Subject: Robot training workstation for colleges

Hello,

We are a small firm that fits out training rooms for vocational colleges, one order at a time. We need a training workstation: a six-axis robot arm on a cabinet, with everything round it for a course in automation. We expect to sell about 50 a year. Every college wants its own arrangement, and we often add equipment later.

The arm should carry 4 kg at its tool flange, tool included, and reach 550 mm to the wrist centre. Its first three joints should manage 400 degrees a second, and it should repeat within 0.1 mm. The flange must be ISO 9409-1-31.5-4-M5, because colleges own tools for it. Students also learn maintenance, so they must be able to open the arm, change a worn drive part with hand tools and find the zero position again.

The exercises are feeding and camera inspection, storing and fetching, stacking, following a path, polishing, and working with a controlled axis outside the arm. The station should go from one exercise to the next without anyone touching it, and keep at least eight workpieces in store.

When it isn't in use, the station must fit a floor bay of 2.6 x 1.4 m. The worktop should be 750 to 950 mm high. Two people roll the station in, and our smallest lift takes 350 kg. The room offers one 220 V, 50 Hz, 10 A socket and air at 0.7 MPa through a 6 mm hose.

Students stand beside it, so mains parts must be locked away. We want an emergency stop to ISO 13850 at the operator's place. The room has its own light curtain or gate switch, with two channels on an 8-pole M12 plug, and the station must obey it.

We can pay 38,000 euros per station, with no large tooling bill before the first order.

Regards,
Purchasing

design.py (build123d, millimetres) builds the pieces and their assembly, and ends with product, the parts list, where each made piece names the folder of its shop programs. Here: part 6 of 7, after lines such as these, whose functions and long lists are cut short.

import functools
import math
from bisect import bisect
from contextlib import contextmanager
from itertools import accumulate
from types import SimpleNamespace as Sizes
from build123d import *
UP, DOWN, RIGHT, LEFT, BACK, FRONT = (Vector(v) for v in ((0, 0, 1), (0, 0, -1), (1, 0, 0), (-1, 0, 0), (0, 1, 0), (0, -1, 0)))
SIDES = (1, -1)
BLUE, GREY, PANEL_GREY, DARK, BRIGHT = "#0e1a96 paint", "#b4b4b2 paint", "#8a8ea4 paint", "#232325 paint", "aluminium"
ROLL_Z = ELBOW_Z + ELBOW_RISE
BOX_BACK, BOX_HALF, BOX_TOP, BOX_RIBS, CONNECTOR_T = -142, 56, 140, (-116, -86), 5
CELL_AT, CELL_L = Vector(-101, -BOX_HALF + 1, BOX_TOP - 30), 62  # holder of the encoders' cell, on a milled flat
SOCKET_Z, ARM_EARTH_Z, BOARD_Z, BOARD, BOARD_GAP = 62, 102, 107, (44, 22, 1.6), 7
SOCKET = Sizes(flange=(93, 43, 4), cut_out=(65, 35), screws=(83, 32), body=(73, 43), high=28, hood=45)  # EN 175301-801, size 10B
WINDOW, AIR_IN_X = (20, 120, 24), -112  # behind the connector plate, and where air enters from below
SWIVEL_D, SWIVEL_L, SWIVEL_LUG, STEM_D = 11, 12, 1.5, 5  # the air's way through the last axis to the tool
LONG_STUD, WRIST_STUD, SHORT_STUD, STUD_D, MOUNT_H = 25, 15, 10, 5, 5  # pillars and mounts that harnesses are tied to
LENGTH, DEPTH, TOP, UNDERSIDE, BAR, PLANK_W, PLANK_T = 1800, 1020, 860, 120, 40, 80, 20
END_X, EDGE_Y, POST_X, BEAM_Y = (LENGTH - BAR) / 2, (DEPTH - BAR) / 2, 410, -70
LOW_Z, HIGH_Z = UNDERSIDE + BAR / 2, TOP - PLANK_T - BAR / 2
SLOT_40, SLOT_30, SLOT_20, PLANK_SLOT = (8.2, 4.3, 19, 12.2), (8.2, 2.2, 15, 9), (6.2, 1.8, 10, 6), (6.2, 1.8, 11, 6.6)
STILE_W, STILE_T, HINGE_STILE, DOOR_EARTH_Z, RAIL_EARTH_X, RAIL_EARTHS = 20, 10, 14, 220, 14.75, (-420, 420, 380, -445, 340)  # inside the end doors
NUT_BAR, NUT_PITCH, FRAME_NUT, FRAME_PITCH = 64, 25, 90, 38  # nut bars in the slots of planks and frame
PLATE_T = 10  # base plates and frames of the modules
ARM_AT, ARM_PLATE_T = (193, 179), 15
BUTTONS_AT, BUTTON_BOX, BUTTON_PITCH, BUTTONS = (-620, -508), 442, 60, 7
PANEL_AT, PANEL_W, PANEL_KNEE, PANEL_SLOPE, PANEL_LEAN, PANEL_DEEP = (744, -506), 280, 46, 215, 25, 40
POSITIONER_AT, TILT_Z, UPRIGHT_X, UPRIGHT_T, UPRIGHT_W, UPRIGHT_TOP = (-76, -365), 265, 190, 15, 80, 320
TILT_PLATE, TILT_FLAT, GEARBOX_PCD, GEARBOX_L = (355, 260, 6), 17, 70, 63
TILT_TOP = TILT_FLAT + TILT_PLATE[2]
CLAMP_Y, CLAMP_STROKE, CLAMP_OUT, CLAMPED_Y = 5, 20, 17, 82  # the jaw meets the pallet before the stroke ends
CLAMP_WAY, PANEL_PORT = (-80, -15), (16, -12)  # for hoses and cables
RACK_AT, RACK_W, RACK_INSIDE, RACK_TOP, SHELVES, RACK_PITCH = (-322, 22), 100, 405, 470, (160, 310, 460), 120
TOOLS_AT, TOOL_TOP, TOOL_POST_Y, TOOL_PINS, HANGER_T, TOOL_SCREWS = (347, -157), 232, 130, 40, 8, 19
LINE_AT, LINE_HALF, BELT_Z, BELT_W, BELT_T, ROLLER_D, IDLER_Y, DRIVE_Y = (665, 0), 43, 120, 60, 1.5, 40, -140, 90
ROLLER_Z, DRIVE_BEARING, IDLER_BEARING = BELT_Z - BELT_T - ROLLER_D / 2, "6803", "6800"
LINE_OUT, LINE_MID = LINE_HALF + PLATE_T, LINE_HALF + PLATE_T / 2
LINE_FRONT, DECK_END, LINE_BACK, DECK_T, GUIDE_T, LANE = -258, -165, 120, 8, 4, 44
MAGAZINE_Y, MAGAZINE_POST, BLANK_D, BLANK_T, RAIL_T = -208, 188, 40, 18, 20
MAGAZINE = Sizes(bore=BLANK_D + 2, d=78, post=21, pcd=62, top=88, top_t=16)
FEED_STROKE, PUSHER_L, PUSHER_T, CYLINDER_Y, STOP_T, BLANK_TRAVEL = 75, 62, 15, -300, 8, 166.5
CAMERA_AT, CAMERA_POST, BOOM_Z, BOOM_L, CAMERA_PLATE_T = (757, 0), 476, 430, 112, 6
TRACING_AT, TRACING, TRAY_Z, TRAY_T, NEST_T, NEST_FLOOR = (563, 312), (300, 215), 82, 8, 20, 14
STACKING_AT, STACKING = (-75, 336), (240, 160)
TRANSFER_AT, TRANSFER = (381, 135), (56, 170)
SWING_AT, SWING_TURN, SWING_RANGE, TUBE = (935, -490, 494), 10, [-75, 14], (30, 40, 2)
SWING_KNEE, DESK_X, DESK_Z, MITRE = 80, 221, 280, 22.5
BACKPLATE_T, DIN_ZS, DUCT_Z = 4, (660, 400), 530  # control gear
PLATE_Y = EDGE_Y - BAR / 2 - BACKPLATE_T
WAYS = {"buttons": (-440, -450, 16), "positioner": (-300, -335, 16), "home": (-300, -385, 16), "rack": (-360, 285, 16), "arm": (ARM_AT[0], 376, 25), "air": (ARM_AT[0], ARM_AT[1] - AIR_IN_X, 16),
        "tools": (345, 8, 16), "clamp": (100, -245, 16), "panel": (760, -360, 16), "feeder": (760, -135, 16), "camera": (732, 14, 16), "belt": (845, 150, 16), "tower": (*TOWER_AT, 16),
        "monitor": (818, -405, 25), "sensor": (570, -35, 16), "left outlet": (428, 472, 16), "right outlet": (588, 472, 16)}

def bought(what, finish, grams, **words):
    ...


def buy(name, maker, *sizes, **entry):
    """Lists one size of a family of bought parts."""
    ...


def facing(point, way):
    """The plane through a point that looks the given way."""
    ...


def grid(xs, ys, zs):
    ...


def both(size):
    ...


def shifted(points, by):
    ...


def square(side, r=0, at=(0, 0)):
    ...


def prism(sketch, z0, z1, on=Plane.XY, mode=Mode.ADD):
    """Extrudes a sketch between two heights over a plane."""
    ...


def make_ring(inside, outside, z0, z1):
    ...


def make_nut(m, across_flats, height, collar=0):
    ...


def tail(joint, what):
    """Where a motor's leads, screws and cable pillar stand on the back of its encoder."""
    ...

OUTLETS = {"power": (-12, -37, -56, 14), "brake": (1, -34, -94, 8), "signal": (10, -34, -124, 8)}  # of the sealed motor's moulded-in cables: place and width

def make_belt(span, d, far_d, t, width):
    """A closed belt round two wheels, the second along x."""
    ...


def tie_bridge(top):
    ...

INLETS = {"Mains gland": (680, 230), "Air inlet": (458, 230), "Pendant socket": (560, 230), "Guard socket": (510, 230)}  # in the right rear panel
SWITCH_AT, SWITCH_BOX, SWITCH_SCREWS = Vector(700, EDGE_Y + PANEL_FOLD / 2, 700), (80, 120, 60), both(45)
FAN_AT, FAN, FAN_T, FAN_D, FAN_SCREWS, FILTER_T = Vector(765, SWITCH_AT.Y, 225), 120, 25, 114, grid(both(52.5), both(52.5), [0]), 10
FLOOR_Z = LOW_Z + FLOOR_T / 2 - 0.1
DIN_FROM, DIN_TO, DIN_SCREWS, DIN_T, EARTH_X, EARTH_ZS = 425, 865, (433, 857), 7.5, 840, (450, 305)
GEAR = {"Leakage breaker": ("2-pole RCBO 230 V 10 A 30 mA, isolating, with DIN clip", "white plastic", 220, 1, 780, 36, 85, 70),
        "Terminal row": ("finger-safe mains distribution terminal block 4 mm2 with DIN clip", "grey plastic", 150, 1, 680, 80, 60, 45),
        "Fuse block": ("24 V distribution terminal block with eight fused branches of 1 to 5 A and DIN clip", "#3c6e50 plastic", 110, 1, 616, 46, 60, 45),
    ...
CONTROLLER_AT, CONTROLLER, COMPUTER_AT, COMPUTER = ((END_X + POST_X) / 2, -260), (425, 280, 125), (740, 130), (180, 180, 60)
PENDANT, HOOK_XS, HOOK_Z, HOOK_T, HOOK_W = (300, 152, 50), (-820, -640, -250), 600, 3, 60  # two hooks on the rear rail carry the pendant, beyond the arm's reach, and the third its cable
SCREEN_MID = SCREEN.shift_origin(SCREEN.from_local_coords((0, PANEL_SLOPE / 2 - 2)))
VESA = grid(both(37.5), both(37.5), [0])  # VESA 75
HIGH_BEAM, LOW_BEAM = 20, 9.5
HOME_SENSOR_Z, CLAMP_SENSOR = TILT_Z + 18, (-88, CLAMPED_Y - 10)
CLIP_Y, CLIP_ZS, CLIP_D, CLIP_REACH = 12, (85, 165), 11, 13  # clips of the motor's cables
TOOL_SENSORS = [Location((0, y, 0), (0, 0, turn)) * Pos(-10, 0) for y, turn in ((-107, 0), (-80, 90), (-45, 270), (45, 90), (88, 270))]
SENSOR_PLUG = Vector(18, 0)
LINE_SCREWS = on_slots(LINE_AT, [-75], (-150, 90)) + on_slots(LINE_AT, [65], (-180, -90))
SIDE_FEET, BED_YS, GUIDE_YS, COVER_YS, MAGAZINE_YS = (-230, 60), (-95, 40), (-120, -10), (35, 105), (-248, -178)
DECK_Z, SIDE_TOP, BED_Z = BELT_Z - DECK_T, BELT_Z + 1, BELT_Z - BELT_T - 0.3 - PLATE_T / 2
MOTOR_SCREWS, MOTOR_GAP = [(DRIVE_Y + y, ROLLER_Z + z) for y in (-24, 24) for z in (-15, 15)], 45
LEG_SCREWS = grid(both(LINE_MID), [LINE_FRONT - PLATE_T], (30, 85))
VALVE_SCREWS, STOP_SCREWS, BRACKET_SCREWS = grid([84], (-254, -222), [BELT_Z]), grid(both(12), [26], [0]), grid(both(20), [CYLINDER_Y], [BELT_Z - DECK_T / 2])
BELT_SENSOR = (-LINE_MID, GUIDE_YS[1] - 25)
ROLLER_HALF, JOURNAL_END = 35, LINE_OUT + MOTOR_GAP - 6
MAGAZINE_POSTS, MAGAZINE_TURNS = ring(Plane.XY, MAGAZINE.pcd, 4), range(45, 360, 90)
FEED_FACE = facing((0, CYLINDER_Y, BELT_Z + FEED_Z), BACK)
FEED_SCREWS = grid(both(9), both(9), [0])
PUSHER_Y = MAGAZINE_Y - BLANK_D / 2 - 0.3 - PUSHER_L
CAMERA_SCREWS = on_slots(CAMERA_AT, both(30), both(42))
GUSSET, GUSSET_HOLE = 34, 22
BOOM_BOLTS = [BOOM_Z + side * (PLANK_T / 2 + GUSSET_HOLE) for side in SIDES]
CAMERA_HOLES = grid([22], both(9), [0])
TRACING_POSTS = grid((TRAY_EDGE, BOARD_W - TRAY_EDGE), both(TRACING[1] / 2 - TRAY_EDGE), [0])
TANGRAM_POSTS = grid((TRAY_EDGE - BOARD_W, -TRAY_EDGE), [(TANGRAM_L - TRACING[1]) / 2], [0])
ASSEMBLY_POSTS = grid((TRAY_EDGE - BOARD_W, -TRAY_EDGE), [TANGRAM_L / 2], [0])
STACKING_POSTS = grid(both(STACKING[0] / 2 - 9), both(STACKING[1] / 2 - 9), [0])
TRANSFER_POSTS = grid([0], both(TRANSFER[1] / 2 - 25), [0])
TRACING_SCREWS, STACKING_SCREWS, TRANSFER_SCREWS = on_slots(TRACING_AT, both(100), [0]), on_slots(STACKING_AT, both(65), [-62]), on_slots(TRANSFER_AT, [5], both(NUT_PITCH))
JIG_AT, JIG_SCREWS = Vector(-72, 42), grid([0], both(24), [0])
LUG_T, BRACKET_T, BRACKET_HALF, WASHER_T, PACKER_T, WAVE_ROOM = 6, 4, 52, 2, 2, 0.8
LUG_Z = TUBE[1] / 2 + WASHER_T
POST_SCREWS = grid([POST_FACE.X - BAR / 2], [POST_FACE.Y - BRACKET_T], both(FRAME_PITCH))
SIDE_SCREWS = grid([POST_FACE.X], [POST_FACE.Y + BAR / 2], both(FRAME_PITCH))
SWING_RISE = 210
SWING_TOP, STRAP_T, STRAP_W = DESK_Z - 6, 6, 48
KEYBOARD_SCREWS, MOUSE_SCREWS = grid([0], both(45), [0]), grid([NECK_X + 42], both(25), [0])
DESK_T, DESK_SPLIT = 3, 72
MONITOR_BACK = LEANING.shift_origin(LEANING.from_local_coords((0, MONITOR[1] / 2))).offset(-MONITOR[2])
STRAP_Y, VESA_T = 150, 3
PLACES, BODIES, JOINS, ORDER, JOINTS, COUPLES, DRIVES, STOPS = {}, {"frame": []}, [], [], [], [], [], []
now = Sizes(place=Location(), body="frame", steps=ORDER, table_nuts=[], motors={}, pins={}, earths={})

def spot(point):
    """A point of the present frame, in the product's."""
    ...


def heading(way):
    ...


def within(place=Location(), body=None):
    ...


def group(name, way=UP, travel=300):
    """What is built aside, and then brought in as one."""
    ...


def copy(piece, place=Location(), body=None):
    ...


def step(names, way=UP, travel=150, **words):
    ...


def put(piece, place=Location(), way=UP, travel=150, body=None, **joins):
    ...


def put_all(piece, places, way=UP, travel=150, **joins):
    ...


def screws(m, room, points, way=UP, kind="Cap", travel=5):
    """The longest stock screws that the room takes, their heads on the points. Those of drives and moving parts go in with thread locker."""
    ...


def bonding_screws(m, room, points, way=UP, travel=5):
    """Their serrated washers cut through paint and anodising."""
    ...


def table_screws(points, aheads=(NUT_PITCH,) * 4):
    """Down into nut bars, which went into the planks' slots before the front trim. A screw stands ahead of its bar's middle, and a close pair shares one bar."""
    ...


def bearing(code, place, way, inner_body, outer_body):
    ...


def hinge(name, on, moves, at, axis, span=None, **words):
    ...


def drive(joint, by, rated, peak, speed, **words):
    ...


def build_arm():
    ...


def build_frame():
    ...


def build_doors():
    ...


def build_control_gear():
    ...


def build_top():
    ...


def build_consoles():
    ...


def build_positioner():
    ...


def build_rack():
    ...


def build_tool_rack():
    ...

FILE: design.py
def build_conveyor():
    driver, idler = (facing((0, y, ROLLER_Z), RIGHT) for y in (DRIVE_Y, IDLER_Y))
    with group("Conveyor"):
        right = put("Right conveyor side", (LINE_HALF, 0, 0))
        put("Belt bed", (0, 0, BED_Z), LEFT)
        screws(4, 20, grid([LINE_OUT], BED_YS, [BED_Z]), RIGHT, "Sunk")
        with within(driver), group("Drive roller", DOWN, 150):
            roller = put("Drive roller", body="drive roller")
            rings = [bearing(DRIVE_BEARING, facing((0, 0, side * LINE_HALF), UP * side), UP * side, "drive roller", "frame") for side in SIDES]
        with within(idler):
            with group("Idler", DOWN, 100):
                axle = put("Idler axle")
                wheel = put("Idler roller", body="idler roller")
                for side in SIDES:
                    JOINS.extend([one, other, "press"] for one, other in zip(bearing(IDLER_BEARING, facing((0, 0, side * ROLLER_HALF), DOWN * side), UP * side, "frame", "idler roller"), (axle, wheel)))
            screws(5, 22, [(0, 0, LINE_OUT)])
        put_all(buy("Motor spacer", make_ring, 4.3, 10, 0, MOTOR_GAP, bought=f"spacer sleeve M4 x {MOTOR_GAP}", finish=BRIGHT, grams=8), [facing((LINE_OUT, y, z), RIGHT) for y, z in MOTOR_SCREWS], RIGHT)
        with within(facing((LINE_OUT + MOTOR_GAP, DRIVE_Y, ROLLER_Z), LEFT)):
            motor, _, _, shaft = step([copy("Belt motor"), copy("Belt motor cap"), copy("Belt motor box"), copy("Belt motor shaft", body="drive roller")], DOWN, 60)
        screws(4, 60, [(LINE_HALF, y, z) for y, z in MOTOR_SCREWS], LEFT)
        with within(driver, "drive roller"):
            screws(4, 5, [(8.5, 0, JOURNAL_END - 9)], RIGHT, "Set")
        belt = put(buy("Conveyor belt", make_belt, DRIVE_Y - IDLER_Y, ROLLER_D, ROLLER_D, BELT_T, BELT_W, bought="endless flat belt 60 x 586", finish="#0c8c14 plastic", material="rubber", grams=65), Plane(idler.origin, BACK, RIGHT), LEFT)
        left = put("Left conveyor side", (-LINE_HALF, 0, 0), LEFT)
        screws(4, 20, grid([-LINE_OUT], BED_YS, [BED_Z]), LEFT, "Sunk")
        screws(5, 22, [(-LINE_OUT, IDLER_Y, ROLLER_Z)], LEFT)
        put("Conveyor base", way=DOWN)
        screws(4, 20, grid(both(LINE_MID), SIDE_FEET, [0]), DOWN, "Sunk")
        put("Feeder leg", (0, LINE_FRONT, 0), FRONT)
        screws(4, 20, LEG_SCREWS, FRONT, "Sunk")
        with group("Feeder deck"):
            deck = put("Feeder deck")
            with within(FEED_FACE):
                with group("Feed cylinder", DOWN, 60):
                    put("Cylinder bracket")
                    cylinder, rod = step([copy("Feed cylinder"), copy("Feed rod", body="pusher")], DOWN, 60)
                    screws(4, 16, shifted(FEED_SCREWS, UP * DECK_T), UP, "Sunk")
                hinge("feeder", "frame", "pusher", (0, 0, 0), UP, [0, FEED_STROKE], type="slide", after={"blank": BLANK_TRAVEL})  # it pushes the blank before it
                put(buy("Rod lock nut", make_nut, 6, 10, 3, bought="ISO4035 M6"), (0, 0, PUSHER_Y - CYLINDER_Y - 3), travel=30, body="pusher")  # tightened with the rod drawn out
            screws(4, 16, BRACKET_SCREWS, FRONT)
            put("Pusher", (0, PUSHER_Y, BELT_Z), BACK, body="pusher")
            put("Feed valve")
            screws(4, 25, shifted(VALVE_SCREWS, UP * 19))
        put_all("Feeder rail", [Location((0, 0, BELT_Z + RAIL_T / 2), (0, turn, 0)) for turn in (0, 180)])
        with within((0, MAGAZINE_Y, BELT_Z + RAIL_T)), group("Magazine"):
            put("Magazine plate")
            put_all("Magazine post", [Rot(0, 0, turn) * Pos(MAGAZINE.pcd / 2, 0, DECK_T + MAGAZINE_POST / 2) for turn in MAGAZINE_TURNS])
            screws(4, 16, MAGAZINE_POSTS, DOWN, "Sunk")
            put("Magazine ring", (0, 0, DECK_T + MAGAZINE_POST))
            screws(4, 25, shifted(MAGAZINE_POSTS, UP * (DECK_T + MAGAZINE_POST + MAGAZINE.top_t)))
        screws(4, 45, grid(both(LINE_MID), MAGAZINE_YS, [BELT_Z + RAIL_T + DECK_T]))
        put_all("Belt guide", [Location((0, 0, SIDE_TOP + GUIDE_T / 2), (0, turn, 0)) for turn in (0, 180)])
        put("Roller cover", (0, 0, SIDE_TOP))
        with within((0, 0, SIDE_TOP + GUIDE_T)):
            screws(4, 10, grid(both(LINE_MID), GUIDE_YS + COVER_YS[:1], [0]))
            put("Blank stop")
            screws(4, 12, shifted(STOP_SCREWS, UP * STOP_T))
            put("Belt sensor", (*BELT_SENSOR, 0))
            screws(4, 12, [(*BELT_SENSOR, 3)])
    table_screws(LINE_SCREWS, (-NUT_PITCH,) * 4)
    put("Blank", (0, MAGAZINE_Y, BELT_Z), UP, 260, body="blank")
    hinge("blank", "frame", "blank", (0, MAGAZINE_Y, BELT_Z), BACK, [0, BLANK_TRAVEL], type="slide", lifts_off=True, holds_by="load")  # a loose workpiece that pusher and belt carry
    hinge("belt", "frame", "drive roller", driver.origin, LEFT)
    hinge("idler", "frame", "idler roller", idler.origin, LEFT)
    JOINS.extend([one, other, "press"] for pair, plate in zip(rings, (right, left)) for one, other in zip(pair, (roller, plate)))
    STOPS.extend({"joint": "feeder", "at": at, "between": [rod, cylinder]} for at in (0, FEED_STROKE))
    COUPLES.append({"follows": "idler", "drive": "belt", "between": [wheel, roller], "belt": belt})
    drive("belt", [motor, shaft], 2, 3, 360)
    drive("feeder", [cylinder, rod], 100, 120, 150)


CAMERA_PLACE = Plane((-15 - BOOM_L, 0, BOOM_Z), UP, LEFT)


def build_camera():
    with group("Camera stand"):
        put("Camera foot")
        put("Camera post", (0, 0, PLATE_T))
        screws(8, 25, [(0, 0, 0)], DOWN, "Sunk")
        put_all("Gusset", [Location((0, 15 * side, PLATE_T), (0, 0, 90 - 90 * side)) for side in SIDES])
        screws(5, 12, grid([0], both(15 + GUSSET_HOLE), [PLATE_T + 4]))
        screws(5, 45, [(0, -19, PLATE_T + GUSSET_HOLE)], FRONT)
        put(buy("Nut M5", make_nut, 5, 8, 4.7, bought="ISO4032 M5"), facing((0, 19, PLATE_T + GUSSET_HOLE), BACK), BACK, 30)
        put("Camera boom", facing((-15 - BOOM_L / 2, 0, BOOM_Z), LEFT), LEFT)
        screws(5, 30, [(15 - SLOT_30[3], 0, BOOM_Z)], RIGHT)
        put_all("Gusset", [Plane((-15, 0, BOOM_Z + side * PLANK_T / 2), BACK * side, UP * side) for side in SIDES], FRONT, 40)
        screws(5, 40, [(-15 - GUSSET_HOLE, 0, BOOM_Z + PLANK_T / 2 + 4)])
        put("Nut M5", facing((-15 - GUSSET_HOLE, 0, BOOM_Z - PLANK_T / 2 - 4), DOWN), DOWN, 30)
        screws(5, 30, grid([15 - SLOT_30[3]], [0], BOOM_BOLTS), RIGHT)
        put_all("Nut M5", [facing((-19, 0, z), LEFT) for z in BOOM_BOLTS], LEFT, 30)
        with within(CAMERA_PLACE):
            put("Camera plate")
            screws(5, 14, [(0, 0, CAMERA_PLATE_T)], UP, "Sunk")
            put("Camera", (0, 0, CAMERA_PLATE_T))
            screws(3, 10, CAMERA_HOLES, DOWN)
    table_screws(CAMERA_SCREWS, (0, NUT_PITCH) * 2)


def build_trays():
    for at, base, holes, trays in ((STACKING_AT, "Stacking base", STACKING_SCREWS, {"Stacking tray": STACKING_POSTS}), (TRANSFER_AT, "Transfer base", TRANSFER_SCREWS, {"Transfer tray": TRANSFER_POSTS}),
                                   (TRACING_AT, "Tracing base", TRACING_SCREWS, {"Tracing board": TRACING_POSTS, "Shape tray": TANGRAM_POSTS, "Assembly tray": ASSEMBLY_POSTS})):
        with within((*at, TOP)):
            put(base)
            table_screws(holes)
            for tray, posts in trays.items():
                put_all("Tray spacer", shifted(posts, UP * PLATE_T))
                put(tray, (0, 0, TRAY_Z))
                screws(6, TRAY_Z - 1, shifted(posts, UP * TRAY_Z), UP, "Sunk")
    with within(Vector(*TRACING_AT, TOP + TRAY_Z) + JIG_AT):
        put("Assembly nest")
        screws(4, 20, shifted(JIG_SCREWS, UP * NEST_FLOOR), UP, "Sunk")
        put("Nest insert", (0, 0, NEST_FLOOR), rests="Assembly nest-1")


SWING_PLACE = Location(SWING_AT, (0, 0, SWING_TURN))


def build_monitor_arm():
    with within(SWING_AT):
        with group("Post bracket", FRONT, 80):
            bracket = put("Post bracket")
            put_all("Pivot lug", grid([0], [0], (LUG_Z + WAVE_ROOM, -LUG_Z - LUG_T)), RIGHT, weld=bracket)  # fillet welds
        bonding_screws(6, 15.5, POST_SCREWS, FRONT)
        put_all(buy("Packing washer", make_ring, 6.6, 22, 0, PACKER_T, bought="wide washer DIN 440 R 6.6", finish="zinc steel", grams=5), [facing(point, RIGHT) for point in SIDE_SCREWS], BACK, 32)
        screws(6, 16, shifted(SIDE_SCREWS, RIGHT * (PACKER_T + BRACKET_T)), RIGHT)
    with within(SWING_PLACE):
        with group("Monitor arm", RIGHT), within(body="monitor arm"):
            root = put("Swing root", Plane((0, 0, 0), BACK, RIGHT))
            slant = put("Swing slant", Plane((SWING_KNEE, 0, 0), BACK, RIGHT + UP), RIGHT, weld=root)  # butt welds at the mitres
            neck = put("Swing neck", Plane((SWING_KNEE + SWING_RISE, 0, SWING_RISE), BACK, UP), weld=slant)
            with within((DESK_X, 0, DESK_Z)):
                put("Desk plate", weld=neck)
                with group("Monitor strap", BACK):
                    strap = put("Monitor strap")
                    put("Monitor plate", MONITOR_BACK, FRONT, weld=strap)
                put("Keyboard tray", travel=50)
                screws(6, 16, shifted(KEYBOARD_SCREWS, UP * DESK_T), UP, "Button")
                put("Mouse tray", travel=50)
                screws(4, 16, shifted(MOUSE_SCREWS, UP * DESK_T), UP, "Sunk")
                put_all("Nut M4", [facing(point + DOWN * STRAP_T, DOWN) for point in MOUSE_SCREWS], DOWN, 10)
                with within(MONITOR_BACK):
                    put("Monitor")
                    screws(4, 10, shifted(VESA, DOWN * VESA_T), DOWN)
        washers = put_all(buy("Friction washer", make_ring, 10.5, 20, 0, WASHER_T, bought="NYLON M10"), grid([0], [0], (LUG_Z - WASHER_T, -LUG_Z)), FRONT, 50)
        put(buy("Wave washer", make_ring, 10.5, 20, 0, 0.5, bought="DIN137 M10"), (0, 0, LUG_Z), FRONT, 50)
        screws(10, 70, [(0, 0, LUG_Z + WAVE_ROOM + LUG_T)])
        put(buy("Pivot nut", make_nut, 10, 16, 8.4, 3, bought="ISO7040 M10"), facing((0, 0, -LUG_Z - LUG_T), DOWN), DOWN, 40)
        hinge("monitor swing", "frame", "monitor arm", (0, 0, 0), UP, SWING_RANGE, holds_by=[washers[0], root])


def build_station():
    build_frame()
    build_control_gear()
    now.mounts = {key: mount(*place) for key, place in CABINET_MOUNTS.items()}
    build_doors()
    build_top()
    with within(ARM_PLACE):
        build_arm()
    for at, build in ((POSITIONER_AT, build_positioner), (RACK_AT, build_rack), (TOOLS_AT, build_tool_rack), (LINE_AT, build_conveyor), (CAMERA_AT, build_camera)):
        with within((*at, TOP)):
            build()
    build_trays()
    build_consoles()
    build_monitor_arm()
    wire_station()


ARM_PLACE = Location((*ARM_AT, TOP + ARM_PLATE_T), (0, 0, -90))


# 220 V 10 A: cord, main switch, terminal row, leakage breaker, then the robot controller (4.5 A), servo drive (1.5 A), computer (0.5 A) and power supply (1.2 A).
# 24 V 10 A from the power supply to the fuse block: logic controller with sensors and tower (3 A), safety relay (5 A), network switch (2 A), servo drive's brake output (1 A), fan (1 A).
# Safe 24 V, from a contact of the safety relay back to the fuse block: belt motor (2 A), dump valve (1 A), and the logic controller's second output group, for valves and the belt's run signal (2 A).
# Arm motors and brakes (200 V, 24 V): amplifiers and brake outputs of the robot controller, by the arm cable and the harness Arm.
# Arm encoders (5 V 0.5 A from the robot controller, 3.6 V from the cell in the base): two each from splices in the base, the lower arm and the forearm, which leaves the last 4.87 V, and on one RS-485 bus on a screened twisted pair, terminated in the controller and in the last encoder.
# Tools (24 V 1 A, switched, for the spindle; one input for a gripper's reed switch or the vacuum switch): robot controller, by the harness Arm, the swivel's slip rings and the changer's contacts.
# Positioner motor, brake and encoder: servo drive, by the harness Positioner. Belt motor, feed valve and belt sensor: the harness Conveyor.
# Buttons, rack, tool and home sensors: logic controller, by the harness Signals; the clamp's sensor and hoses by the harness Clamp. Touch panel and camera: powered over Ethernet.
# The table's and the pendant's stop buttons lie in series, in two channels, on the safety relay. It opens the robot controller's stop inputs, the servo drive's STO and the safe 24 V.
# Its second pair of inputs goes to the guard socket: the arm runs by itself only while the room's light curtain, scanner or gate switch closes them.
# The push button beside the stop button resets it. The tower hangs on the logic controller's first output group, and stays lit after a stop.
# Earth: terminal row, backplate, frame, both end doors and both panels of the mains bay; serrated washers bond the bars, partition and top; the arm and each motor by their own cables.
# Air at 0.6 MPa: regulator, dump valve, valve manifold, then the clamp, the feed valve, and two hoses through the arm and its swivel: one frees the tool changer, one works the tool.
# A stop vents all of it, and the pressure switch halts the arm when the air fails. Springs then hold the tool, the grippers' work and the clamped pallet.
HARNESSES = []
UNDER_RAILS, UNDER_TOP = HIGH_Z - BAR / 2, TOP - PLANK_T
PHASES = (("U", "red"), ("V", "white"), ("W", "blue"))
ENCODER_FEED, BUS = (("VENC", "orange"), ("GND", "black"), ("VBAT", "violet")), (("BUS_A", "green"), ("BUS_B", "yellow"), ("SCREEN", "grey"))
TOOL_LINES, TOOL_HOSE = (("Tool power", "red", 0.85), ("Tool 0V", "black", 0.85), ("Grip supply", "brown", 0.01), ("Grip signal", "blue", 0.01)), ("black PU hose 3x2", 3)
SENSOR_LEAD, CORE_COLOURS = ("3x0.08 robot cable", 2), ("white", "green", "yellow", "grey", "pink", "red", "black", "violet", "orange")
BUS_CABLE = "3x0.05 screened PTFE robot cable, twisted pair and drain wire", 1.6
# Tie mounts in the cabinet: the bar, the place on it, the way out of it, the way of the bundle, and its diameter
CABINET_MOUNTS = {
    "signals rear": ("Rear rail-2", (590, EDGE_Y - BAR / 2, HIGH_Z), FRONT, RIGHT, 12.5), "signals right": ("Cross rail-5", (POST_X, 330, UNDER_RAILS), DOWN, RIGHT, 12.5),
    "signals middle": ("Beam-3", (30, 249, UNDER_RAILS), DOWN, RIGHT, 11), "signals left": ("Beam-3", (-270, 249, UNDER_RAILS), DOWN, RIGHT, 11),
    "signals front": ("Cross rail-4", (BAR / 2 - POST_X, -220, HIGH_Z), RIGHT, BACK, 5),
    "servo right": ("Cross rail-5", (POST_X, 170, UNDER_RAILS), DOWN, RIGHT, 11), "servo left": ("Beam-2", (-130, 109, UNDER_RAILS), DOWN, RIGHT, 11),
    "air": ("Cross rail-5", (POST_X, 286, UNDER_RAILS), DOWN, RIGHT, 7), "clamp": ("Cross rail-5", (POST_X, 10, UNDER_RAILS), DOWN, RIGHT, 9), "arm": ("Cross rail-5", (POST_X, 400, UNDER_RAILS), DOWN, RIGHT, 14),
    "line rear": ("End rail-2", (END_X - BAR / 2, 300, HIGH_Z), LEFT, BACK, 7), "line front": ("End rail-2", (END_X - BAR / 2, 30, HIGH_Z), LEFT, BACK, 6),
    "panel rear": ("End rail-2", (END_X - 10, 200, UNDER_RAILS), DOWN, BACK, 5), "panel front": ("End rail-2", (END_X - 10, -200, UNDER_RAILS), DOWN, BACK, 5),
    "monitor": ("End rail-2", (END_X - BAR / 2, -310, HIGH_Z), LEFT, BACK, 4.5), "fan": ("Backplate-1", (690, PLATE_Y, 315), FRONT, RIGHT, 3.4)}


@bought("self-adhesive cable tie mount 19 x 19", "black plastic", 1)
def make_tie_mount():
    with BuildPart() as part:
        prism(square(19, 2), 0, 1.5)
        tie_bridge(MOUNT_H)
    return part.part


def tie(on, at, along):
    return {"tie": on, "at": spot(at), "along": heading(along)}


def mount(on, at, out, along, d):
    return tie(put("Tie mount", Plane(at, along, out), out, 12, glue=on), Vector(at) + out * (MOUNT_H + d / 2), along)


def branch(at, along):
    return {"at": spot(at), "along": heading(along)}


def end(on, at, out, by="lead", **words):
    return {"on": on, "by": by, "at": spot(at), "out": heading(out), **words}


def terminal(name, x, out, by="ferrule", up=0, **words):
    """On the top, underside or front of a device on the rails."""
    _, _, _, rail, _, _, high, deep = GEAR[name]
    at = (x, PLATE_Y - deep, DIN_ZS[rail] + up) if out == FRONT else (x, PLATE_Y - 28, DIN_ZS[rail] + out.Z * high / 2)
    return end(f"{name}-1", at, out, by, row=heading(RIGHT), **words)


def harness(name, ends, holds=None, **words):
    HARNESSES.append({"name": name, "ends": ends, "holds": holds or {}, "runs": [], "wires": [], "cables": [], **words})


def run(start, *way, **words):
    """From an end or hold, past points, to the next."""
    loom = HARNESSES[-1]
    loom["runs"].append({"via": [start, FREE_LENGTHS.get(loom["name"], [0] * 99)[len(loom["runs"])], *map(spot, way[:-1]), way[-1]], **words})


sleeved = functools.partial(run, cover="sleeve")


def pin_of(key, net):
    """An end takes a new net on its next free pin."""
    nets = now.pins.setdefault((HARNESSES[-1]["name"], key), [])
    nets += [net] * (net not in nets)
    return str(nets.index(net) + 1)


def wire(net, ends, size, amps=0.05):
    """From end to end in turn."""
    pins = [f"{key}.{pin_of(key, net)}" for key in ends]
    HARNESSES[-1]["wires"] += [[net, a, b, size, amps] for a, b in zip(pins, pins[1:])]


def cable(kind, d, start, finish, cores=(), amps=0.1):
    """A core is its net and colour, and its current if that isn't the cable's."""
    listed = {"cores": [[net, pin_of(start, net), pin_of(finish, net), colour, [*own, amps][0]] for net, colour, *own in cores]} if cores else {}
    HARNESSES[-1]["cables"].append({"kind": kind, "d": d, "from": start, "to": finish, **listed})


def link(name, kind, d, start, *way, cores=(), amps=0.1):
    """One cable or hose as a harness of its own: an end, points and holds, and the other end."""
    harness(name, {"a": start, "b": way[-1]})
    last, points = "a", []
    for k, place in enumerate(way[:-1]):
        if isinstance(place, dict):
            HARNESSES[-1]["holds"][f"hold {k}"] = place
            run(last, *points, f"hold {k}")
            last, points = f"hold {k}", []
        else:
            points.append(place)
    run(last, *points, "b")
    cable(kind, d, "a", "b", cores, amps)


def up_through(hole):
    x, y, _ = WAYS[hole]
    return (x, y, UNDER_TOP - 4), (x, y, TOP + 6)


@contextmanager
def on_copy(name):
    piece, number = name.rsplit("-", 1)
    with within(now.place.inverse() * PLACES[piece][int(number) - 1]):
        yield


def motor_ends(name, **words):
    motor = now.motors[name]
    plugs = {"power": "Mini-Fit 2x2" if motor.joint.watts > 200 else "Micro-Fit 2x2", "brake": "JST PH 2", "signal": "JST GH 6"}  # 600 V; 9 A and 5 A
    with on_copy(motor.signal):
        return {f"{name} {what}": end(getattr(motor, what), at := tail(motor.joint, what), DOWN, by, row=heading((at.X, at.Y, 0)), **words) for what, by in plugs.items()}


def service_loop(x, y0, y1):
    """One turn under the forearm's cover, which pays out so that the last drive is plugged in front of the wrist."""
    return [Vector(x, y0 + (y1 - y0) * k / 6, ROLL_Z) + (DOWN * 21).rotate(Axis.Y, -60 * k) for k in range(7)]


# The loom twists along an axis: 171 degrees on 160 at the waist and 200 on 185 at the roll, under the 1100 degrees a metre that its thickest member, the 1.8 hose, takes
# For each motor: the wire of its phases, their current, how far the bundle's middle stands off its back, and the points that lead there from the motor before
ARM_LOOM = {
    "Waist": ("AWG22", 2.5, LONG_STUD + 4, [(-60, 9, 22)]),
    "Shoulder": ("AWG22", 2.5, SHORT_STUD + 3.8, [(-2, 2, 24), (0, 0, 36), (0, 0, 100), (0, 0, 168), (-3, 22, 180), (-7, 51, 190)]),
    "Elbow": ("AWG24", 1.5, LONG_STUD + 3.6, [(-6, 62, 258), (0, 65, 284), (0, 75, 304), (0, 72, 322), (0, 56, 330), (0, 36, 330), (-8, 8, 350), (-18, -14, 400), (-24, -46, 432)]),
    "Roll": ("AWG26", 0.9, LONG_STUD + 3.3, [(-12, -70, 520), (0, -74, 566), (0, -68, 584), (0, -52, 593), (3, -34, 600)]),
    "Bend": ("AWG26", 0.7, SHORT_STUD + 3.1, [(1, -2, 594), (-14, 5, 578), (-36, 4, 574), (-55, 0, 588), (-40, 0, 605), (32, 0, 605), (75, 0, 605), (114, 0, 605), (142, 0, 605), (161, -18, 600)]),
    "Twist": ("AWG26", 0.5, SHORT_STUD + 1.7, [*service_loop(212, -38, -50), (250, -55, 597), (277, -51, 605), (287, -40, 605), (281, -24, 608)])}
# Earth, brake return and encoder supply run on as one wire each, and are spliced beside these motors, for them and the next: the link, the place, and the way the wires come
ARM_SPLICES = {"Elbow": ("lower arm", (-32, -66, 492), UP), "Bend": ("forearm", (154, -35, 594), LEFT)}
SHARED = (("PE", None, "green-yellow", 0), ("Brake return", "AWG26", "grey", 0.3), *((net, "AWG28" if net == "VBAT" else "AWG26", colour, 0.001 if net == "VBAT" else 0.083) for net, colour in ENCODER_FEED))
WRIST_HOSES = [(205, -40, 588), *service_loop(245, -44, -52), (275, -52, 592), (288, -40, 601)]
SIGNAL_LOOPS = {"Bend signal": [(168, -42, 596), (162, -49, 608), (172, -48, 614)]}


def contacts(rows, count):
    """Crimp contacts in the socket's insert, six in a row; they are pushed home with the connector plate in the hand."""
    points = [Vector(BOX_BACK, 4.4 * (k - 2.5), SOCKET_Z + 7 * row) for row in rows for k in range(6)][:count]
    return end("Arm socket-1", sum(points, Vector()) / count, RIGHT, "ferrule", pins={str(k): spot(point) for k, point in enumerate(points, 1)}, after="Encoder board-1")


def on_board(ref):
    return {"board": "Encoder board-1", "ref": ref, "after": "Encoder board-1"}


def wire_arm():
    harness("Encoder feed", {"bus": contacts([-3], 5), "board": on_board("J1")}, after="Encoder board-1")
    run("bus", (-118, -16, 50), (-110, -20, 80), "board", cover="twisted")
    for net, colour in (("+5V", "red"), ENCODER_FEED[1]):
        wire(net, ["bus", "board"], f"AWG24 {colour}", 0.5)
    cable(*BUS_CABLE, "bus", "board", BUS, 0.03)
    harness("Socket earth", {"socket": end("Arm socket-1", (BOX_BACK, 0, SOCKET_Z + 28), RIGHT, "ferrule"), "plate": now.earths["arm socket"]}, after=now.earths["arm motors"]["on"])
    run("socket", (-126, -12, 88), "plate")
    wire("PE", ["socket", "plate"], "AWG18 PTFE green-yellow", 0)
    harness("Cell", {"holder": lead_of("Cell holder", 1, (0, 0, -CELL_L), DOWN), "board": on_board("BT1")}, after="@Connector plate")
    run("holder", (-100, 32, 100), (-108, 34, 76), "board", cover="twisted")
    for net, colour in (("CELL", "red"), ENCODER_FEED[1]):
        wire(net, ["holder", "board"], f"AWG26 {colour}", 0.001)
    harness("Arm", {"phases": contacts([1, 2, 3], 18), "brakes": contacts([-1, -2], len(ARM_LOOM) + 1 + len(TOOL_LINES)), "board": on_board("J2"), "earth": now.earths["arm motors"] | {"after": now.earths["arm motors"]["on"]},
                    "splice": {"by": "splice", **branch((-118, 22, 64), UP)}, "feed splices": {"by": "splice", **branch((-104, -12, 62), UP)}},
            {"foot": branch((-88, 2, 36), (1, 0, -0.5))}, after="@Connector plate")  # an empty row parts the phases from the rest
    loom, before = HARNESSES[-1], "foot"
    sleeved("phases", "foot")
    sleeved("brakes", "foot")
    run("earth", (-126, 21, 86), "splice")
    run("splice", (-110, 14, 42), "foot")
    wire("PE", ["splice", "earth"], "AWG18 PTFE green-yellow", 0)
    run("board", (-106, 2, 84), (-102, 4, 52), "foot")
    run("feed splices", (-102, -8, 46), "foot")
    for net, colour in ENCODER_FEED:
        wire(net, ["board", "feed splices"], f"AWG24 PTFE flex {colour}", 0.001 if net == "VBAT" else 0.5)
    wire("Brake return", ["brakes", "feed splices"], "AWG22 PTFE flex grey", 1.8)
    taps = {net: "splice" if net == "PE" else "feed splices" for net, *_ in SHARED}
    for k, (name, (size, amps, off, points)) in enumerate(ARM_LOOM.items()):
        post = now.motors[name].pillar
        loom["ends"] |= motor_ends(name, after=post, fitted_in_place=name != "Waist")  # the crimped contacts are threaded bare, and then pushed into their housings
        with on_copy(post):
            loom["holds"][name] = tie(post, (0, 0, off), RIGHT) | {"after": post}
        (sleeved if name in ("Waist", "Elbow") else run)(before, *points, name)  # in the cable tubes, the elbow and the wrist the wires lie loose, so that each twists by itself
        for key in motor_ends(name):
            run(name, *SIGNAL_LOOPS.get(key, ()), key)
        for phase, colour in PHASES:
            wire(f"{name} {phase}", ["phases", f"{name} power"], f"{size} PTFE 600 V flex {colour}", amps)
        if name in ARM_SPLICES:
            on, at, along = ARM_SPLICES[name]
            loom["ends"][splices := f"{name} splices"] = {"by": "splice", "body": on, **branch(at, along)}
            run(name, Vector(at) - along * 12, splices)
            for net, gauge, colour, each in SHARED:
                wire(net, [taps[net], splices], f"{gauge or size} PTFE flex {colour}", round(each * (len(ARM_LOOM) - k), 3))
                taps[net] = splices
        wire("PE", [taps["PE"], f"{name} power"], f"{size} PTFE flex green-yellow", 0)
        wire(f"{name} brake", ["brakes", f"{name} brake"], "AWG28 PTFE flex brown", 0.3)
        wire("Brake return", [taps["Brake return"], f"{name} brake"], "AWG28 PTFE flex grey", 0.3)
        for net, colour in ENCODER_FEED:
            wire(net, [taps[net], f"{name} signal"], f"AWG28 PTFE flex {colour}", 0.001 if net == "VBAT" else 0.083)
        before = name
    loom["ends"]["air in"] = end("Air bulkhead-1", (AIR_IN_X, 0, 5), UP, "fitting", row=heading(BACK), pitch=7, after="Air bulkhead-1")
    with on_copy("Air swivel-1"):
        loom["ends"]["air out"] = end("Air swivel-1", (SWIVEL_D / 2, 1.5, -7), RIGHT, "fitting", row=heading(UP), pitch=4, after=now.motors["Twist"].pillar)
        loom["ends"]["slip rings"] = end("Air swivel-1", (0, 0, -SWIVEL_L), DOWN, "solder", after=now.motors["Twist"].pillar)
    run("air in", (AIR_IN_X - 2, 0, 28), "foot")
    run("Bend", *WRIST_HOSES, "air out")
    run("Twist", "slip rings")
    for net, colour, amps in TOOL_LINES:
        wire(net, ["brakes", "slip rings"], f"AWG28 PTFE flex {colour}", amps)
    for _ in ("changer", "tool"):
        cable("black PU hose 1.8x1.2", 1.8, "air in", "air out")
    stations = ["board", *(f"{name} signal" for name in ARM_LOOM)]
    for a, b in zip(stations, stations[1:]):
        cable(*BUS_CABLE, a, b, BUS, 0.03)


STOP_CORES = (("Stop 1", "brown"), ("Stop 1 back", "white"), ("Stop 2", "blue"), ("Stop 2 back", "black"))
COIL_R, COIL_TURNS = 165, 3  # of the pendant's cable on its hook
MAINS = (("L", "brown"), ("N", "blue"), ("PE", "green-yellow"))


def on_controller(x, z, by):
    return end("Robot controller-1", (x, CONTROLLER_AT[1] + CONTROLLER[1] / 2, FLOOR_Z + z), BACK, by, row=heading(RIGHT))


def on_computer(x, out, by):
    return end("Computer-1", (x, COMPUTER_AT[1] + out.Y * COMPUTER[1] / 2, FLOOR_Z + 30), out, by, row=heading(RIGHT))

def wire_cabinet():
    lane = PLATE_Y - 28
    drops = {"valves": ("Valve manifold", 500, DOWN), "drive": ("Servo drive", 560, DOWN), "logic": ("Logic controller", 680, DOWN), "safety": ("Safety relay", 780, DOWN), "switch": ("Network switch", 840, DOWN),
             "dump": ("Dump valve", 520, UP), "supply": ("Power supply", 560, UP), "fuses": ("Fuse block", 616, UP), "row": ("Terminal row", 680, UP), "breaker": ("Leakage breaker", 780, UP)}
    nodes = (560, 616, 680, 780, EARTH_X)
    harness("Backplate", {key: terminal(*drop, **({"pitch": 3.5} if key == "fuses" else {})) for key, drop in drops.items()} | {"earth": now.earths["backplate"]},
            {f"at {x}": branch((x, lane, DUCT_Z), RIGHT) for x in nodes}, after="Valve manifold-1")
    for key, (_, x, _) in drops.items():
        run(key, *[(x, lane, DUCT_Z)] * (x not in nodes), f"at {max(x, nodes[0])}", dressed=True)
    run("earth", (nodes[-1], lane, DUCT_Z - 26), f"at {nodes[-1]}", dressed=True)
    for a, b in zip(nodes, nodes[1:]):
        run(f"at {a}", f"at {b}", **{"in": "Duct-1"})
    for net, colour in MAINS[:2]:
        wire(f"{net} in", ["row", "breaker"], f"2.5 mm2 {colour}", 8)
        wire(net, ["breaker", "row"], f"2.5 mm2 {colour}", 8)
    wire("PE", ["row", "earth"], "2.5 mm2 green-yellow", 0)
    for key in ("supply", "drive"):
        for net, colour in MAINS:
            wire(f"{net} {key}", ["row", key], f"1.5 mm2 {colour}", 1.5)
    for key, size, amps in (("supply", 1.5, 6), ("logic", 0.75, 1.5), ("safety", 0.75, 3), ("switch", 0.75, 1), ("drive", 0.75, 0.4)):
        wire(f"+24V {key}", ["fuses", key], f"{size} mm2 red", amps)
        wire(f"0V {key}", ["fuses", key], f"{size} mm2 black", amps)
    wire("Safe 24V", ["safety", "fuses"], "0.75 mm2 orange", 2.5)
    wire("Safe outputs", ["fuses", "logic"], "0.75 mm2 orange", 1)
    for net, ends, amps in (("STO 1", ["safety", "drive"], 0.05), ("STO 2", ["safety", "drive"], 0.05), ("Stopped", ["safety", "logic"], 0.01), ("Valve 0V", ["logic", "valves"], 0.3),
                            ("Safe air", ["fuses", "dump"], 0.1), ("0V dump", ["fuses", "dump"], 0.1), ("Air good", ["dump", "logic"], 0.01), *((f"Coil {k}", ["logic", "valves"], 0.1) for k in range(1, 6))):
        wire(net, ends, "0.5 mm2 violet", amps)
    for name, key, y in zip(("Left door earth", "Right door earth", "Frame earth", "Front panel earth", "Inlet panel earth"), ("left end door", "right end door", "to frame", "Side panel-1", "Inlet panel-1"), RAIL_EARTHS):
        harness(name, {"a": now.earths[key], "b": now.earths[y]})
        run("a", "b")
        wire("PE", ["a", "b"], "2.5 mm2 flex green-yellow", 0)
    (x, z), (air_x, air_z), (pendant_x, pendant_z), (guard_x, guard_z) = INLETS.values()
    fed, switched = (lead_of("Main switch", 1, (along, -SWITCH_BOX[1] / 2 - 20, SWITCH_BOX[2] / 2), FRONT) for along in both(20))
    link("Mains cord", "3x1.5 mains cable", 8.5, {"by": "open", "at": [*fed["at"][:2], z], "out": heading(UP)}, fed, cores=(("L wall", "brown"), ("N wall", "blue"), MAINS[2]), amps=8)
    link("Mains feed", "3x1.5 mains cable", 8.5, switched, (x, EDGE_Y + 75, z + 70), {"by": "Mains gland-1", **branch((x, EDGE_Y + 18, z), BACK)},
         (x, EDGE_Y - 20, z), (x, lane, z + 50), terminal("Terminal row", x, DOWN), cores=(("L in", "brown"), ("N in", "blue"), MAINS[2]), amps=8)
    link("Controller mains", "3x1.5 mains cable", 7.1, terminal("Terminal row", x - 25, DOWN), (640, 400, 190), (610, 200, 150), (600, 20, 160), on_controller(600, 35, "C13"), cores=MAINS, amps=4.5)
    link("Computer mains", "3x1.5 mains cable", 7.1, terminal("Terminal row", x + 25, DOWN), (710, 410, 220), (710, 320, 176), on_computer(710, BACK, "C13"), cores=MAINS, amps=0.5)
    link("Controller stop", "8x0.25 cable", 6, terminal("Safety relay", 780, FRONT), (780, 290, 590), (720, 60, 300), on_controller(700, 95, "M12 8"),
         cores=[*STOP_CORES, *((f"Pendant {net.lower()}", colour) for (net, _), colour in zip(STOP_CORES, ("green", "yellow", "grey", "pink")))])
    link("Guard", "6x0.25 cable", 5.4, lead_of("Guard socket", 1, (0, 0, -9), DOWN), (guard_x + 10, 380, guard_z + 40), (640, 320, 330), (750, 310, 540), terminal("Safety relay", 780, FRONT, up=-22),
         cores=(("Guard 24V", "brown", 0.4), ("Guard 0V", "blue", 0.4), ("Guard 1", "white"), ("Guard 1 back", "green"), ("Guard 2", "yellow"), ("Guard 2 back", "grey")))
    link("Fan", "2x0.25 cable", 3.4, lead_of("Cabinet fan", 1, (FAN / 2 - 5, 38, -FAN_T), DOWN), (735, 440, 285), now.mounts["fan"], (640, 420, 330), (622, 385, 370),
         terminal("Fuse block", 616, FRONT, up=-12), cores=(("+24V fan", "red"), ("0V fan", "black")), amps=0.2)
    pendant_cores = [(f"Pendant {k}", "white") for k in range(1, 13)]
    link("Pendant socket", "12x0.14 screened cable", 6.5, lead_of("Pendant socket", 1, (0, 0, -9), DOWN), (pendant_x, 200, 190), on_controller(560, 95, "M23 12") | {"fitted_in_place": True}, cores=pendant_cores)
    harness("Pendant", {"a": lead_of("Teach pendant", 1, (-PENDANT[0] / 2, -50, PENDANT[2] / 2), LEFT), "b": end("Pendant socket-1", (pendant_x, SWITCH_AT.Y + 24, pendant_z), BACK, "M23 12", row=heading(RIGHT))})
    tops = [Vector(HOOK_XS[2], DEPTH / 2 + 11 + 10 * k, HOOK_Z + 6.5) for k in range(COIL_TURNS + 1)]
    turn = [(UP.rotate(Axis.Y, angle) - UP) * COIL_R + BACK * (angle / 36) for angle in range(0, 360, 30)]
    run("a", *(top + point for top in tops[:-1] for point in turn), *(tops[-1] + point for point in turn[:3]), (60, 590, 260), (300, 630, 160), (520, 680, 215), "b")
    cable("12x0.14 screened cable", 6.5, "a", "b", pendant_cores)
    port = lambda k: terminal("Network switch", 817 + 22 * (k % 2), FRONT, "RJ45", 22 * (k // 2 - 1))
    link("Computer net", "Cat6", 5, port(1), (839, 325, 590), (810, 320, 240), on_computer(790, BACK, "RJ45"))
    link("Controller net", "Cat6", 5, port(0), (817, 310, 600), (800, 40, 300), on_controller(780, 95, "RJ45"))
    link("Logic net", "Cat6", 5, port(4), (790, 310, 700), (740, 330, 690), terminal("Logic controller", 730, FRONT, "RJ45", 20))
    link("Drive net", "Cat6", 5, terminal("Logic controller", 630, FRONT, "RJ45"), (625, 300, 660), (595, 272, 660), terminal("Servo drive", 560, FRONT, "RJ45"))
    with within((*PANEL_AT, TOP)), within(SCREEN_MID):
        panel_port = end("Touch panel-1", (*PANEL_PORT, -PANEL_DEEP), DOWN, "RJ45", row=heading(RIGHT), fitted_in_place=True)
    link("Panel net", "Cat6", 5, port(3), (860, 300, 690), (870, 270, 770), now.mounts["panel rear"], (850, 0, 780), now.mounts["panel front"], (780, -340, 785), *up_through("panel"), panel_port)
    with within((*CAMERA_AT, TOP)):
        post = [mount("Camera post-1", (-15, 4, z), LEFT, UP, 5) for z in (130, BOOM_Z - 90)]
        over = [spot(point) for point in ((-27, 22, BOOM_Z - 48), (-60, 28, BOOM_Z - 6))]
        with within(CAMERA_PLACE):
            camera_port = end("Camera-1", (2, 15, CAMERA_PLATE_T + 15), BACK, "RJ45", row=heading(RIGHT), exit=heading(DOWN), fitted_in_place=True)
    link("Camera net", "Cat6", 5, port(5), (830, 290, 720), (745, 60, 780), *up_through("camera"), *post, *over, camera_port)
    hood = Vector(WAYS["arm"][:2]) + UP * (TOP + ARM_PLATE_T + SOCKET_Z - SOCKET.body[0] / 2)
    cores = [(f"{name} {phase}", "black 0.75 mm2" if amps > 1 else "black", amps) for name, (_, amps, *_) in ARM_LOOM.items() for phase, _ in PHASES]
    cores += [*((f"{name} brake", "brown", 0.3) for name in ARM_LOOM), ("Brake return", "grey", 1.8), *TOOL_LINES]
    cores += [("+5V", "red 0.75 mm2", 0.5), ("GND", "blue 0.75 mm2", 0.5), *BUS, ("PE", "green-yellow 1.5 mm2", 0)]
    link("Arm cable", "36x0.34 robot cable 600 V with a screened twisted pair", 14, on_controller(480, 60, "heavy-duty 42"), (480, 60, 240), (520, 230, 520), (545, 290, 700), (500, 385, 780), now.mounts["arm"], (300, 390, 750), (210, 378, 780), *up_through("arm"),
         end("Arm socket-1", hood, DOWN, "heavy-duty 42", drawn="Arm plug-1", fitted_in_place=True), cores=cores, amps=0.03)
    link("Arm air", "black PU hose 4x2.5", 4, terminal("Valve manifold", 488, UP, "fitting", pitch=10), (480, 370, 790), (455, 290, 790), now.mounts["air"], (240, 288, 785), up_through("air")[0],
         end("Air bulkhead-1", (*WAYS["air"][:2], TOP), DOWN, "fitting", row=heading(BACK), pitch=7))
    cable("black PU hose 4x2.5", 4, "a", "b")
    link("Air supply", "PU hose 6x4", 6, end("Air inlet-1", (air_x, EDGE_Y - 5, air_z), FRONT, "fitting"), terminal("Air regulator", air_x, DOWN, "fitting"))
    dump_x, valves_x = GEAR["Dump valve"][4], GEAR["Valve manifold"][4]
    link("Air to dump valve", "PU hose 6x4", 6, terminal("Air regulator", air_x, FRONT, "fitting", -15), ((air_x + dump_x) / 2, 375, DIN_ZS[1] - 15), terminal("Dump valve", dump_x, FRONT, "fitting", -15))
    link("Air to valves", "PU hose 6x4", 6, terminal("Dump valve", dump_x, FRONT, "fitting", 15), (dump_x, 370, 460), (valves_x, 365, 610), terminal("Valve manifold", valves_x, FRONT, "fitting"))


def sensor_cable(key, kind="3x0.14 robot cable", d=2.9, start="logic"):
    fed = key if start == "logic" else start
    cable(kind, d, start, key, ((f"+24V {fed}", "brown"), (f"0V {fed}", "blue"), (key.capitalize(), "black")), 0.02)


def sensor_trunk(splice, keys, kind, d):
    """One cable from the logic controller to a module, where its sensors' leads are spliced on under shrink tube."""
    cable(kind, d, "logic", splice, ((f"+24V {splice}", "brown", 0.2), (f"0V {splice}", "blue", 0.2), *zip(map(str.capitalize, keys), CORE_COLOURS)), 0.02)
    for key in keys:
        sensor_cable(key, *SENSOR_LEAD, splice)


def comb(start, way, keys, off, along):
    """A sleeve along a row of ends, with a breakout at the offset from each but the last."""
    loom = HARNESSES[-1]
    for key in keys[:-1]:
        loom["holds"][f"to {key}"] = branch(Vector(loom["ends"][key]["at"]) + off, along)
        sleeved(start, *way, f"to {key}")
        run(f"to {key}", key)
        start, way = f"to {key}", ()
    sleeved(start, keys[-1])


def lead_of(piece, k, *place, **words):
    """An end, given in its piece's own frame."""
    with on_copy(f"{piece}-{k}"):
        return end(f"{piece}-{k}", *place, **words)


def wire_signals():
    rack = {f"pallet {k}": lead_of("Pallet sensor", k, (-6, 0, 6), LEFT, "JST PH 3", keyed="numbered sleeves") for k in range(1, 10)}
    tools = {f"tool {k}": lead_of("Tool sensor", k, SENSOR_PLUG, DOWN, "JST PH 3", keyed="numbered sleeves") for k in range(len(TOOL_SENSORS), 0, -1)}
    buttons = {"stop": lead_of("Stop button", 1, (0, 0, -36), DOWN, "spring", after="Button nut-1")} | {f"button {k}": lead_of("Push button", k, (0, 0, -36), DOWN, "spring", after="Button nut-1") for k in range(BUTTONS - 1, 0, -1)}
    holds = {key: now.mounts[f"signals {key}"] for key in ("rear", "right", "middle", "left", "front")}
    x, y = RACK_AT[0] - RACK_W / 2, RACK_AT[1] + RACK_INSIDE / 2 + PLATE_T
    holds |= {f"shelf {k}": mount("Rack side-2", (x + 12, y, TOP + z - 70), BACK, UP, 7) for k, z in enumerate(SHELVES)}
    holds["post"] = mount("Tool rack post-2", (TOOLS_AT[0] - 30, TOOLS_AT[1] + TOOL_POST_Y, TOP + TOOL_TOP - 90), LEFT, UP, 6)
    holds["upright"] = mount("Drive upright-1", (POSITIONER_AT[0] - UPRIGHT_X - UPRIGHT_T, POSITIONER_AT[1] - 20, TOP + 170), LEFT, UP, 3)
    inputs = terminal("Logic controller", 675, UP, "spring")  # three tiers, so that each core has its own clamp
    inputs["pins"] = {str(k): spot(point + Vector(inputs["at"])) for k, point in enumerate(grid(range(-34, 35, 4), (-6, 0, 6), [0]), 1)}
    joints = {key: {"by": "splice", **branch(Vector(holds[over]["at"]) + DOWN * 28, UP)} for key, over in (("rack", "shelf 1"), ("tools", "post"))}
    stop, reset, *others = buttons
    joints["box"] = {"by": "strip", **branch(Vector(buttons[reset]["at"]) + Vector(-54, 8, -24), LEFT)}
    harness("Signals", {"logic": inputs, "safety": terminal("Safety relay", 780, UP), "home": lead_of("Barrel sensor", 1, (-38, 0, HIGH_BEAM), LEFT), **rack, **tools, **buttons, **joints}, holds)
    sleeved("logic", (670, 450, 790), "rear")
    sleeved("safety", (750, 455, 805), "rear")
    sleeved("rear", (500, 440, 815), (470, 350, 812), "right")
    sleeved("right", (200, 280, 785), "middle")
    sleeved("middle", (-120, 249, 775), "left")
    sleeved("left", (-335, 270, 795), *up_through("rack"), "shelf 0")
    for a, b in (("shelf 0", "rack"), ("rack", "shelf 1"), ("shelf 1", "shelf 2")):
        sleeved(a, b)
    for k, z in enumerate(SHELVES):
        comb(f"shelf {k}", [(x - 2, y + 6, TOP + z - 42), (x - 8, y - 18, TOP + z - 30)], [f"pallet {3 * k + place}" for place in (3, 2, 1)], (0, 22, -18), BACK)
    sleeved("right", (355, 290, 785), (345, 60, 778), *up_through("tools"), (312, 0, TOP + 55), "tools")
    sleeved("tools", "post")
    comb("post", [(312, -42, TOP + TOOL_TOP - 45)], list(tools), (-10, 12, -28), BACK)
    sleeved("left", (-350, 190, 785), (-372, 60, 790), "front")
    sleeved("front", (-350, -340, 800), *up_through("home"), "upright")
    sleeved("upright", (-335, -415, TOP + HOME_SENSOR_Z - 30), "home")
    comb("front", [(-375, -350, 795), (-420, -430, 782), *up_through("buttons")], [stop, reset, "box"], (-24, 8, -24), RIGHT)
    comb("box", (), others, (-24, 8, -24), RIGHT)
    sensor_trunk("rack", rack, "12x0.14 cable", 5.8)
    sensor_trunk("tools", tools, "7x0.14 cable", 4.7)
    sensor_cable("home", *SENSOR_LEAD)
    pressed = list(zip(map(str.capitalize, others), CORE_COLOURS))
    cable("6x0.14 cable", 4.5, "logic", "box", (("Button supply", "brown", 0.05), *pressed), 0.01)
    wire("Button supply", ["box", *others], "AWG26 brown")
    for key, (net, colour) in zip(others, pressed):
        wire(net, ["box", key], f"AWG26 {colour}", 0.01)
    cable("2x0.14 cable", 2.8, "safety", reset, (("Reset", "brown"), ("Reset back", "blue")), 0.01)
    cable("4x0.14 cable", 3.1, "safety", stop, STOP_CORES)


def wire_positioner():
    (x, y), z = POSITIONER_AT, TOP + TILT_Z
    outer = x - UPRIGHT_X - UPRIGHT_T
    leads = {what: lead_of(f"Positioner {piece}", 1, OUTLETS[what][:3], UP) for what, piece in (("power", "stator"), ("brake", "brake"), ("signal", "encoder"))}
    clips = {f"clip {k}": {"by": f"Cable clip-{k}", **branch((outer - CLIP_D / 2 - 1.5, y + CLIP_Y + CLIP_REACH, TOP + up), UP)} for k, up in enumerate(CLIP_ZS, 1)}
    harness("Positioner", {"drive": terminal("Servo drive", 560, UP, pitch=4), **leads}, {"right": now.mounts["servo right"], "left": now.mounts["servo left"], **clips, "motor": branch((outer - 72, y + 40, z - 13), RIGHT)})
    run("drive", (565, 390, 805), (520, 220, 800), "right", cover="ties")
    run("right", (150, 135, 785), "left", cover="ties")
    run("left", (-250, 40, 790), (-298, -260, 775), *up_through("positioner"), "clip 1", cover="ties")
    run("clip 1", "clip 2")
    run("clip 2", (outer - 22, y + 36, z - 35), "motor", cover="ties")
    for key in leads:
        run("motor", key)
    cable("4x0.75 screened 600 V cable", 6.8, "drive", "power", (*PHASES, MAINS[2]), 1.5)
    cable("2x0.25 cable", 3.4, "drive", "brake", (("Brake", "brown"), ("Brake return", "white")), 0.3)
    cable("6x0.14 screened cable, twisted pairs", 4.5, "drive", "signal", (*ENCODER_FEED, *BUS))
    with within((x, y, z + TILT_TOP), "tilting plate"):
        ports = {f"port {k}": end("Clamp cylinder-1", (-46.5, CLAMP_Y - along, 24), LEFT, "fitting") for k, along in ((1, 15), (2, 40))}
        turning = mount("Tilting plate-1", (10, 0, -TILT_PLATE[2]), DOWN, RIGHT, 9)
        hole = [spot((*CLAMP_WAY, high)) for high in (-10, 4)]
    harness("Clamp", {"logic": terminal("Logic controller", 620, UP), "clamped": lead_of("Barrel sensor", 2, (-38, 0, HIGH_BEAM), LEFT), **ports, **{f"valve {k}": terminal("Valve manifold", 440 + 16 * k, UP, "fitting") for k in (1, 2)}},
            {"rail": now.mounts["clamp"], "fixed": mount("Tail upright-1", (x + UPRIGHT_X, y + 20, TOP + 120), LEFT, UP, 9), "turning": turning, "gather": branch((480, 250, 775), BACK)})
    for key in ("logic", "valve 1", "valve 2"):
        run(key, "gather")
    run("gather", (470, 60, 780), "rail", cover="spiral")
    run("rail", (250, -100, 780), (120, -225, 785), *up_through("clamp"), (98, -310, TOP + 60), "fixed", cover="spiral")
    run("fixed", (x + 140, y + 8, z - 70), (x + 80, y, z - 8), "turning", cover="spiral")
    for key in (*ports, "clamped"):
        run("turning", (x - 50, y - 6, z - 2), *hole, key)
    for k in (1, 2):
        cable("black PU hose 4x2.5", 4, f"valve {k}", f"port {k}")
    sensor_cable("clamped")
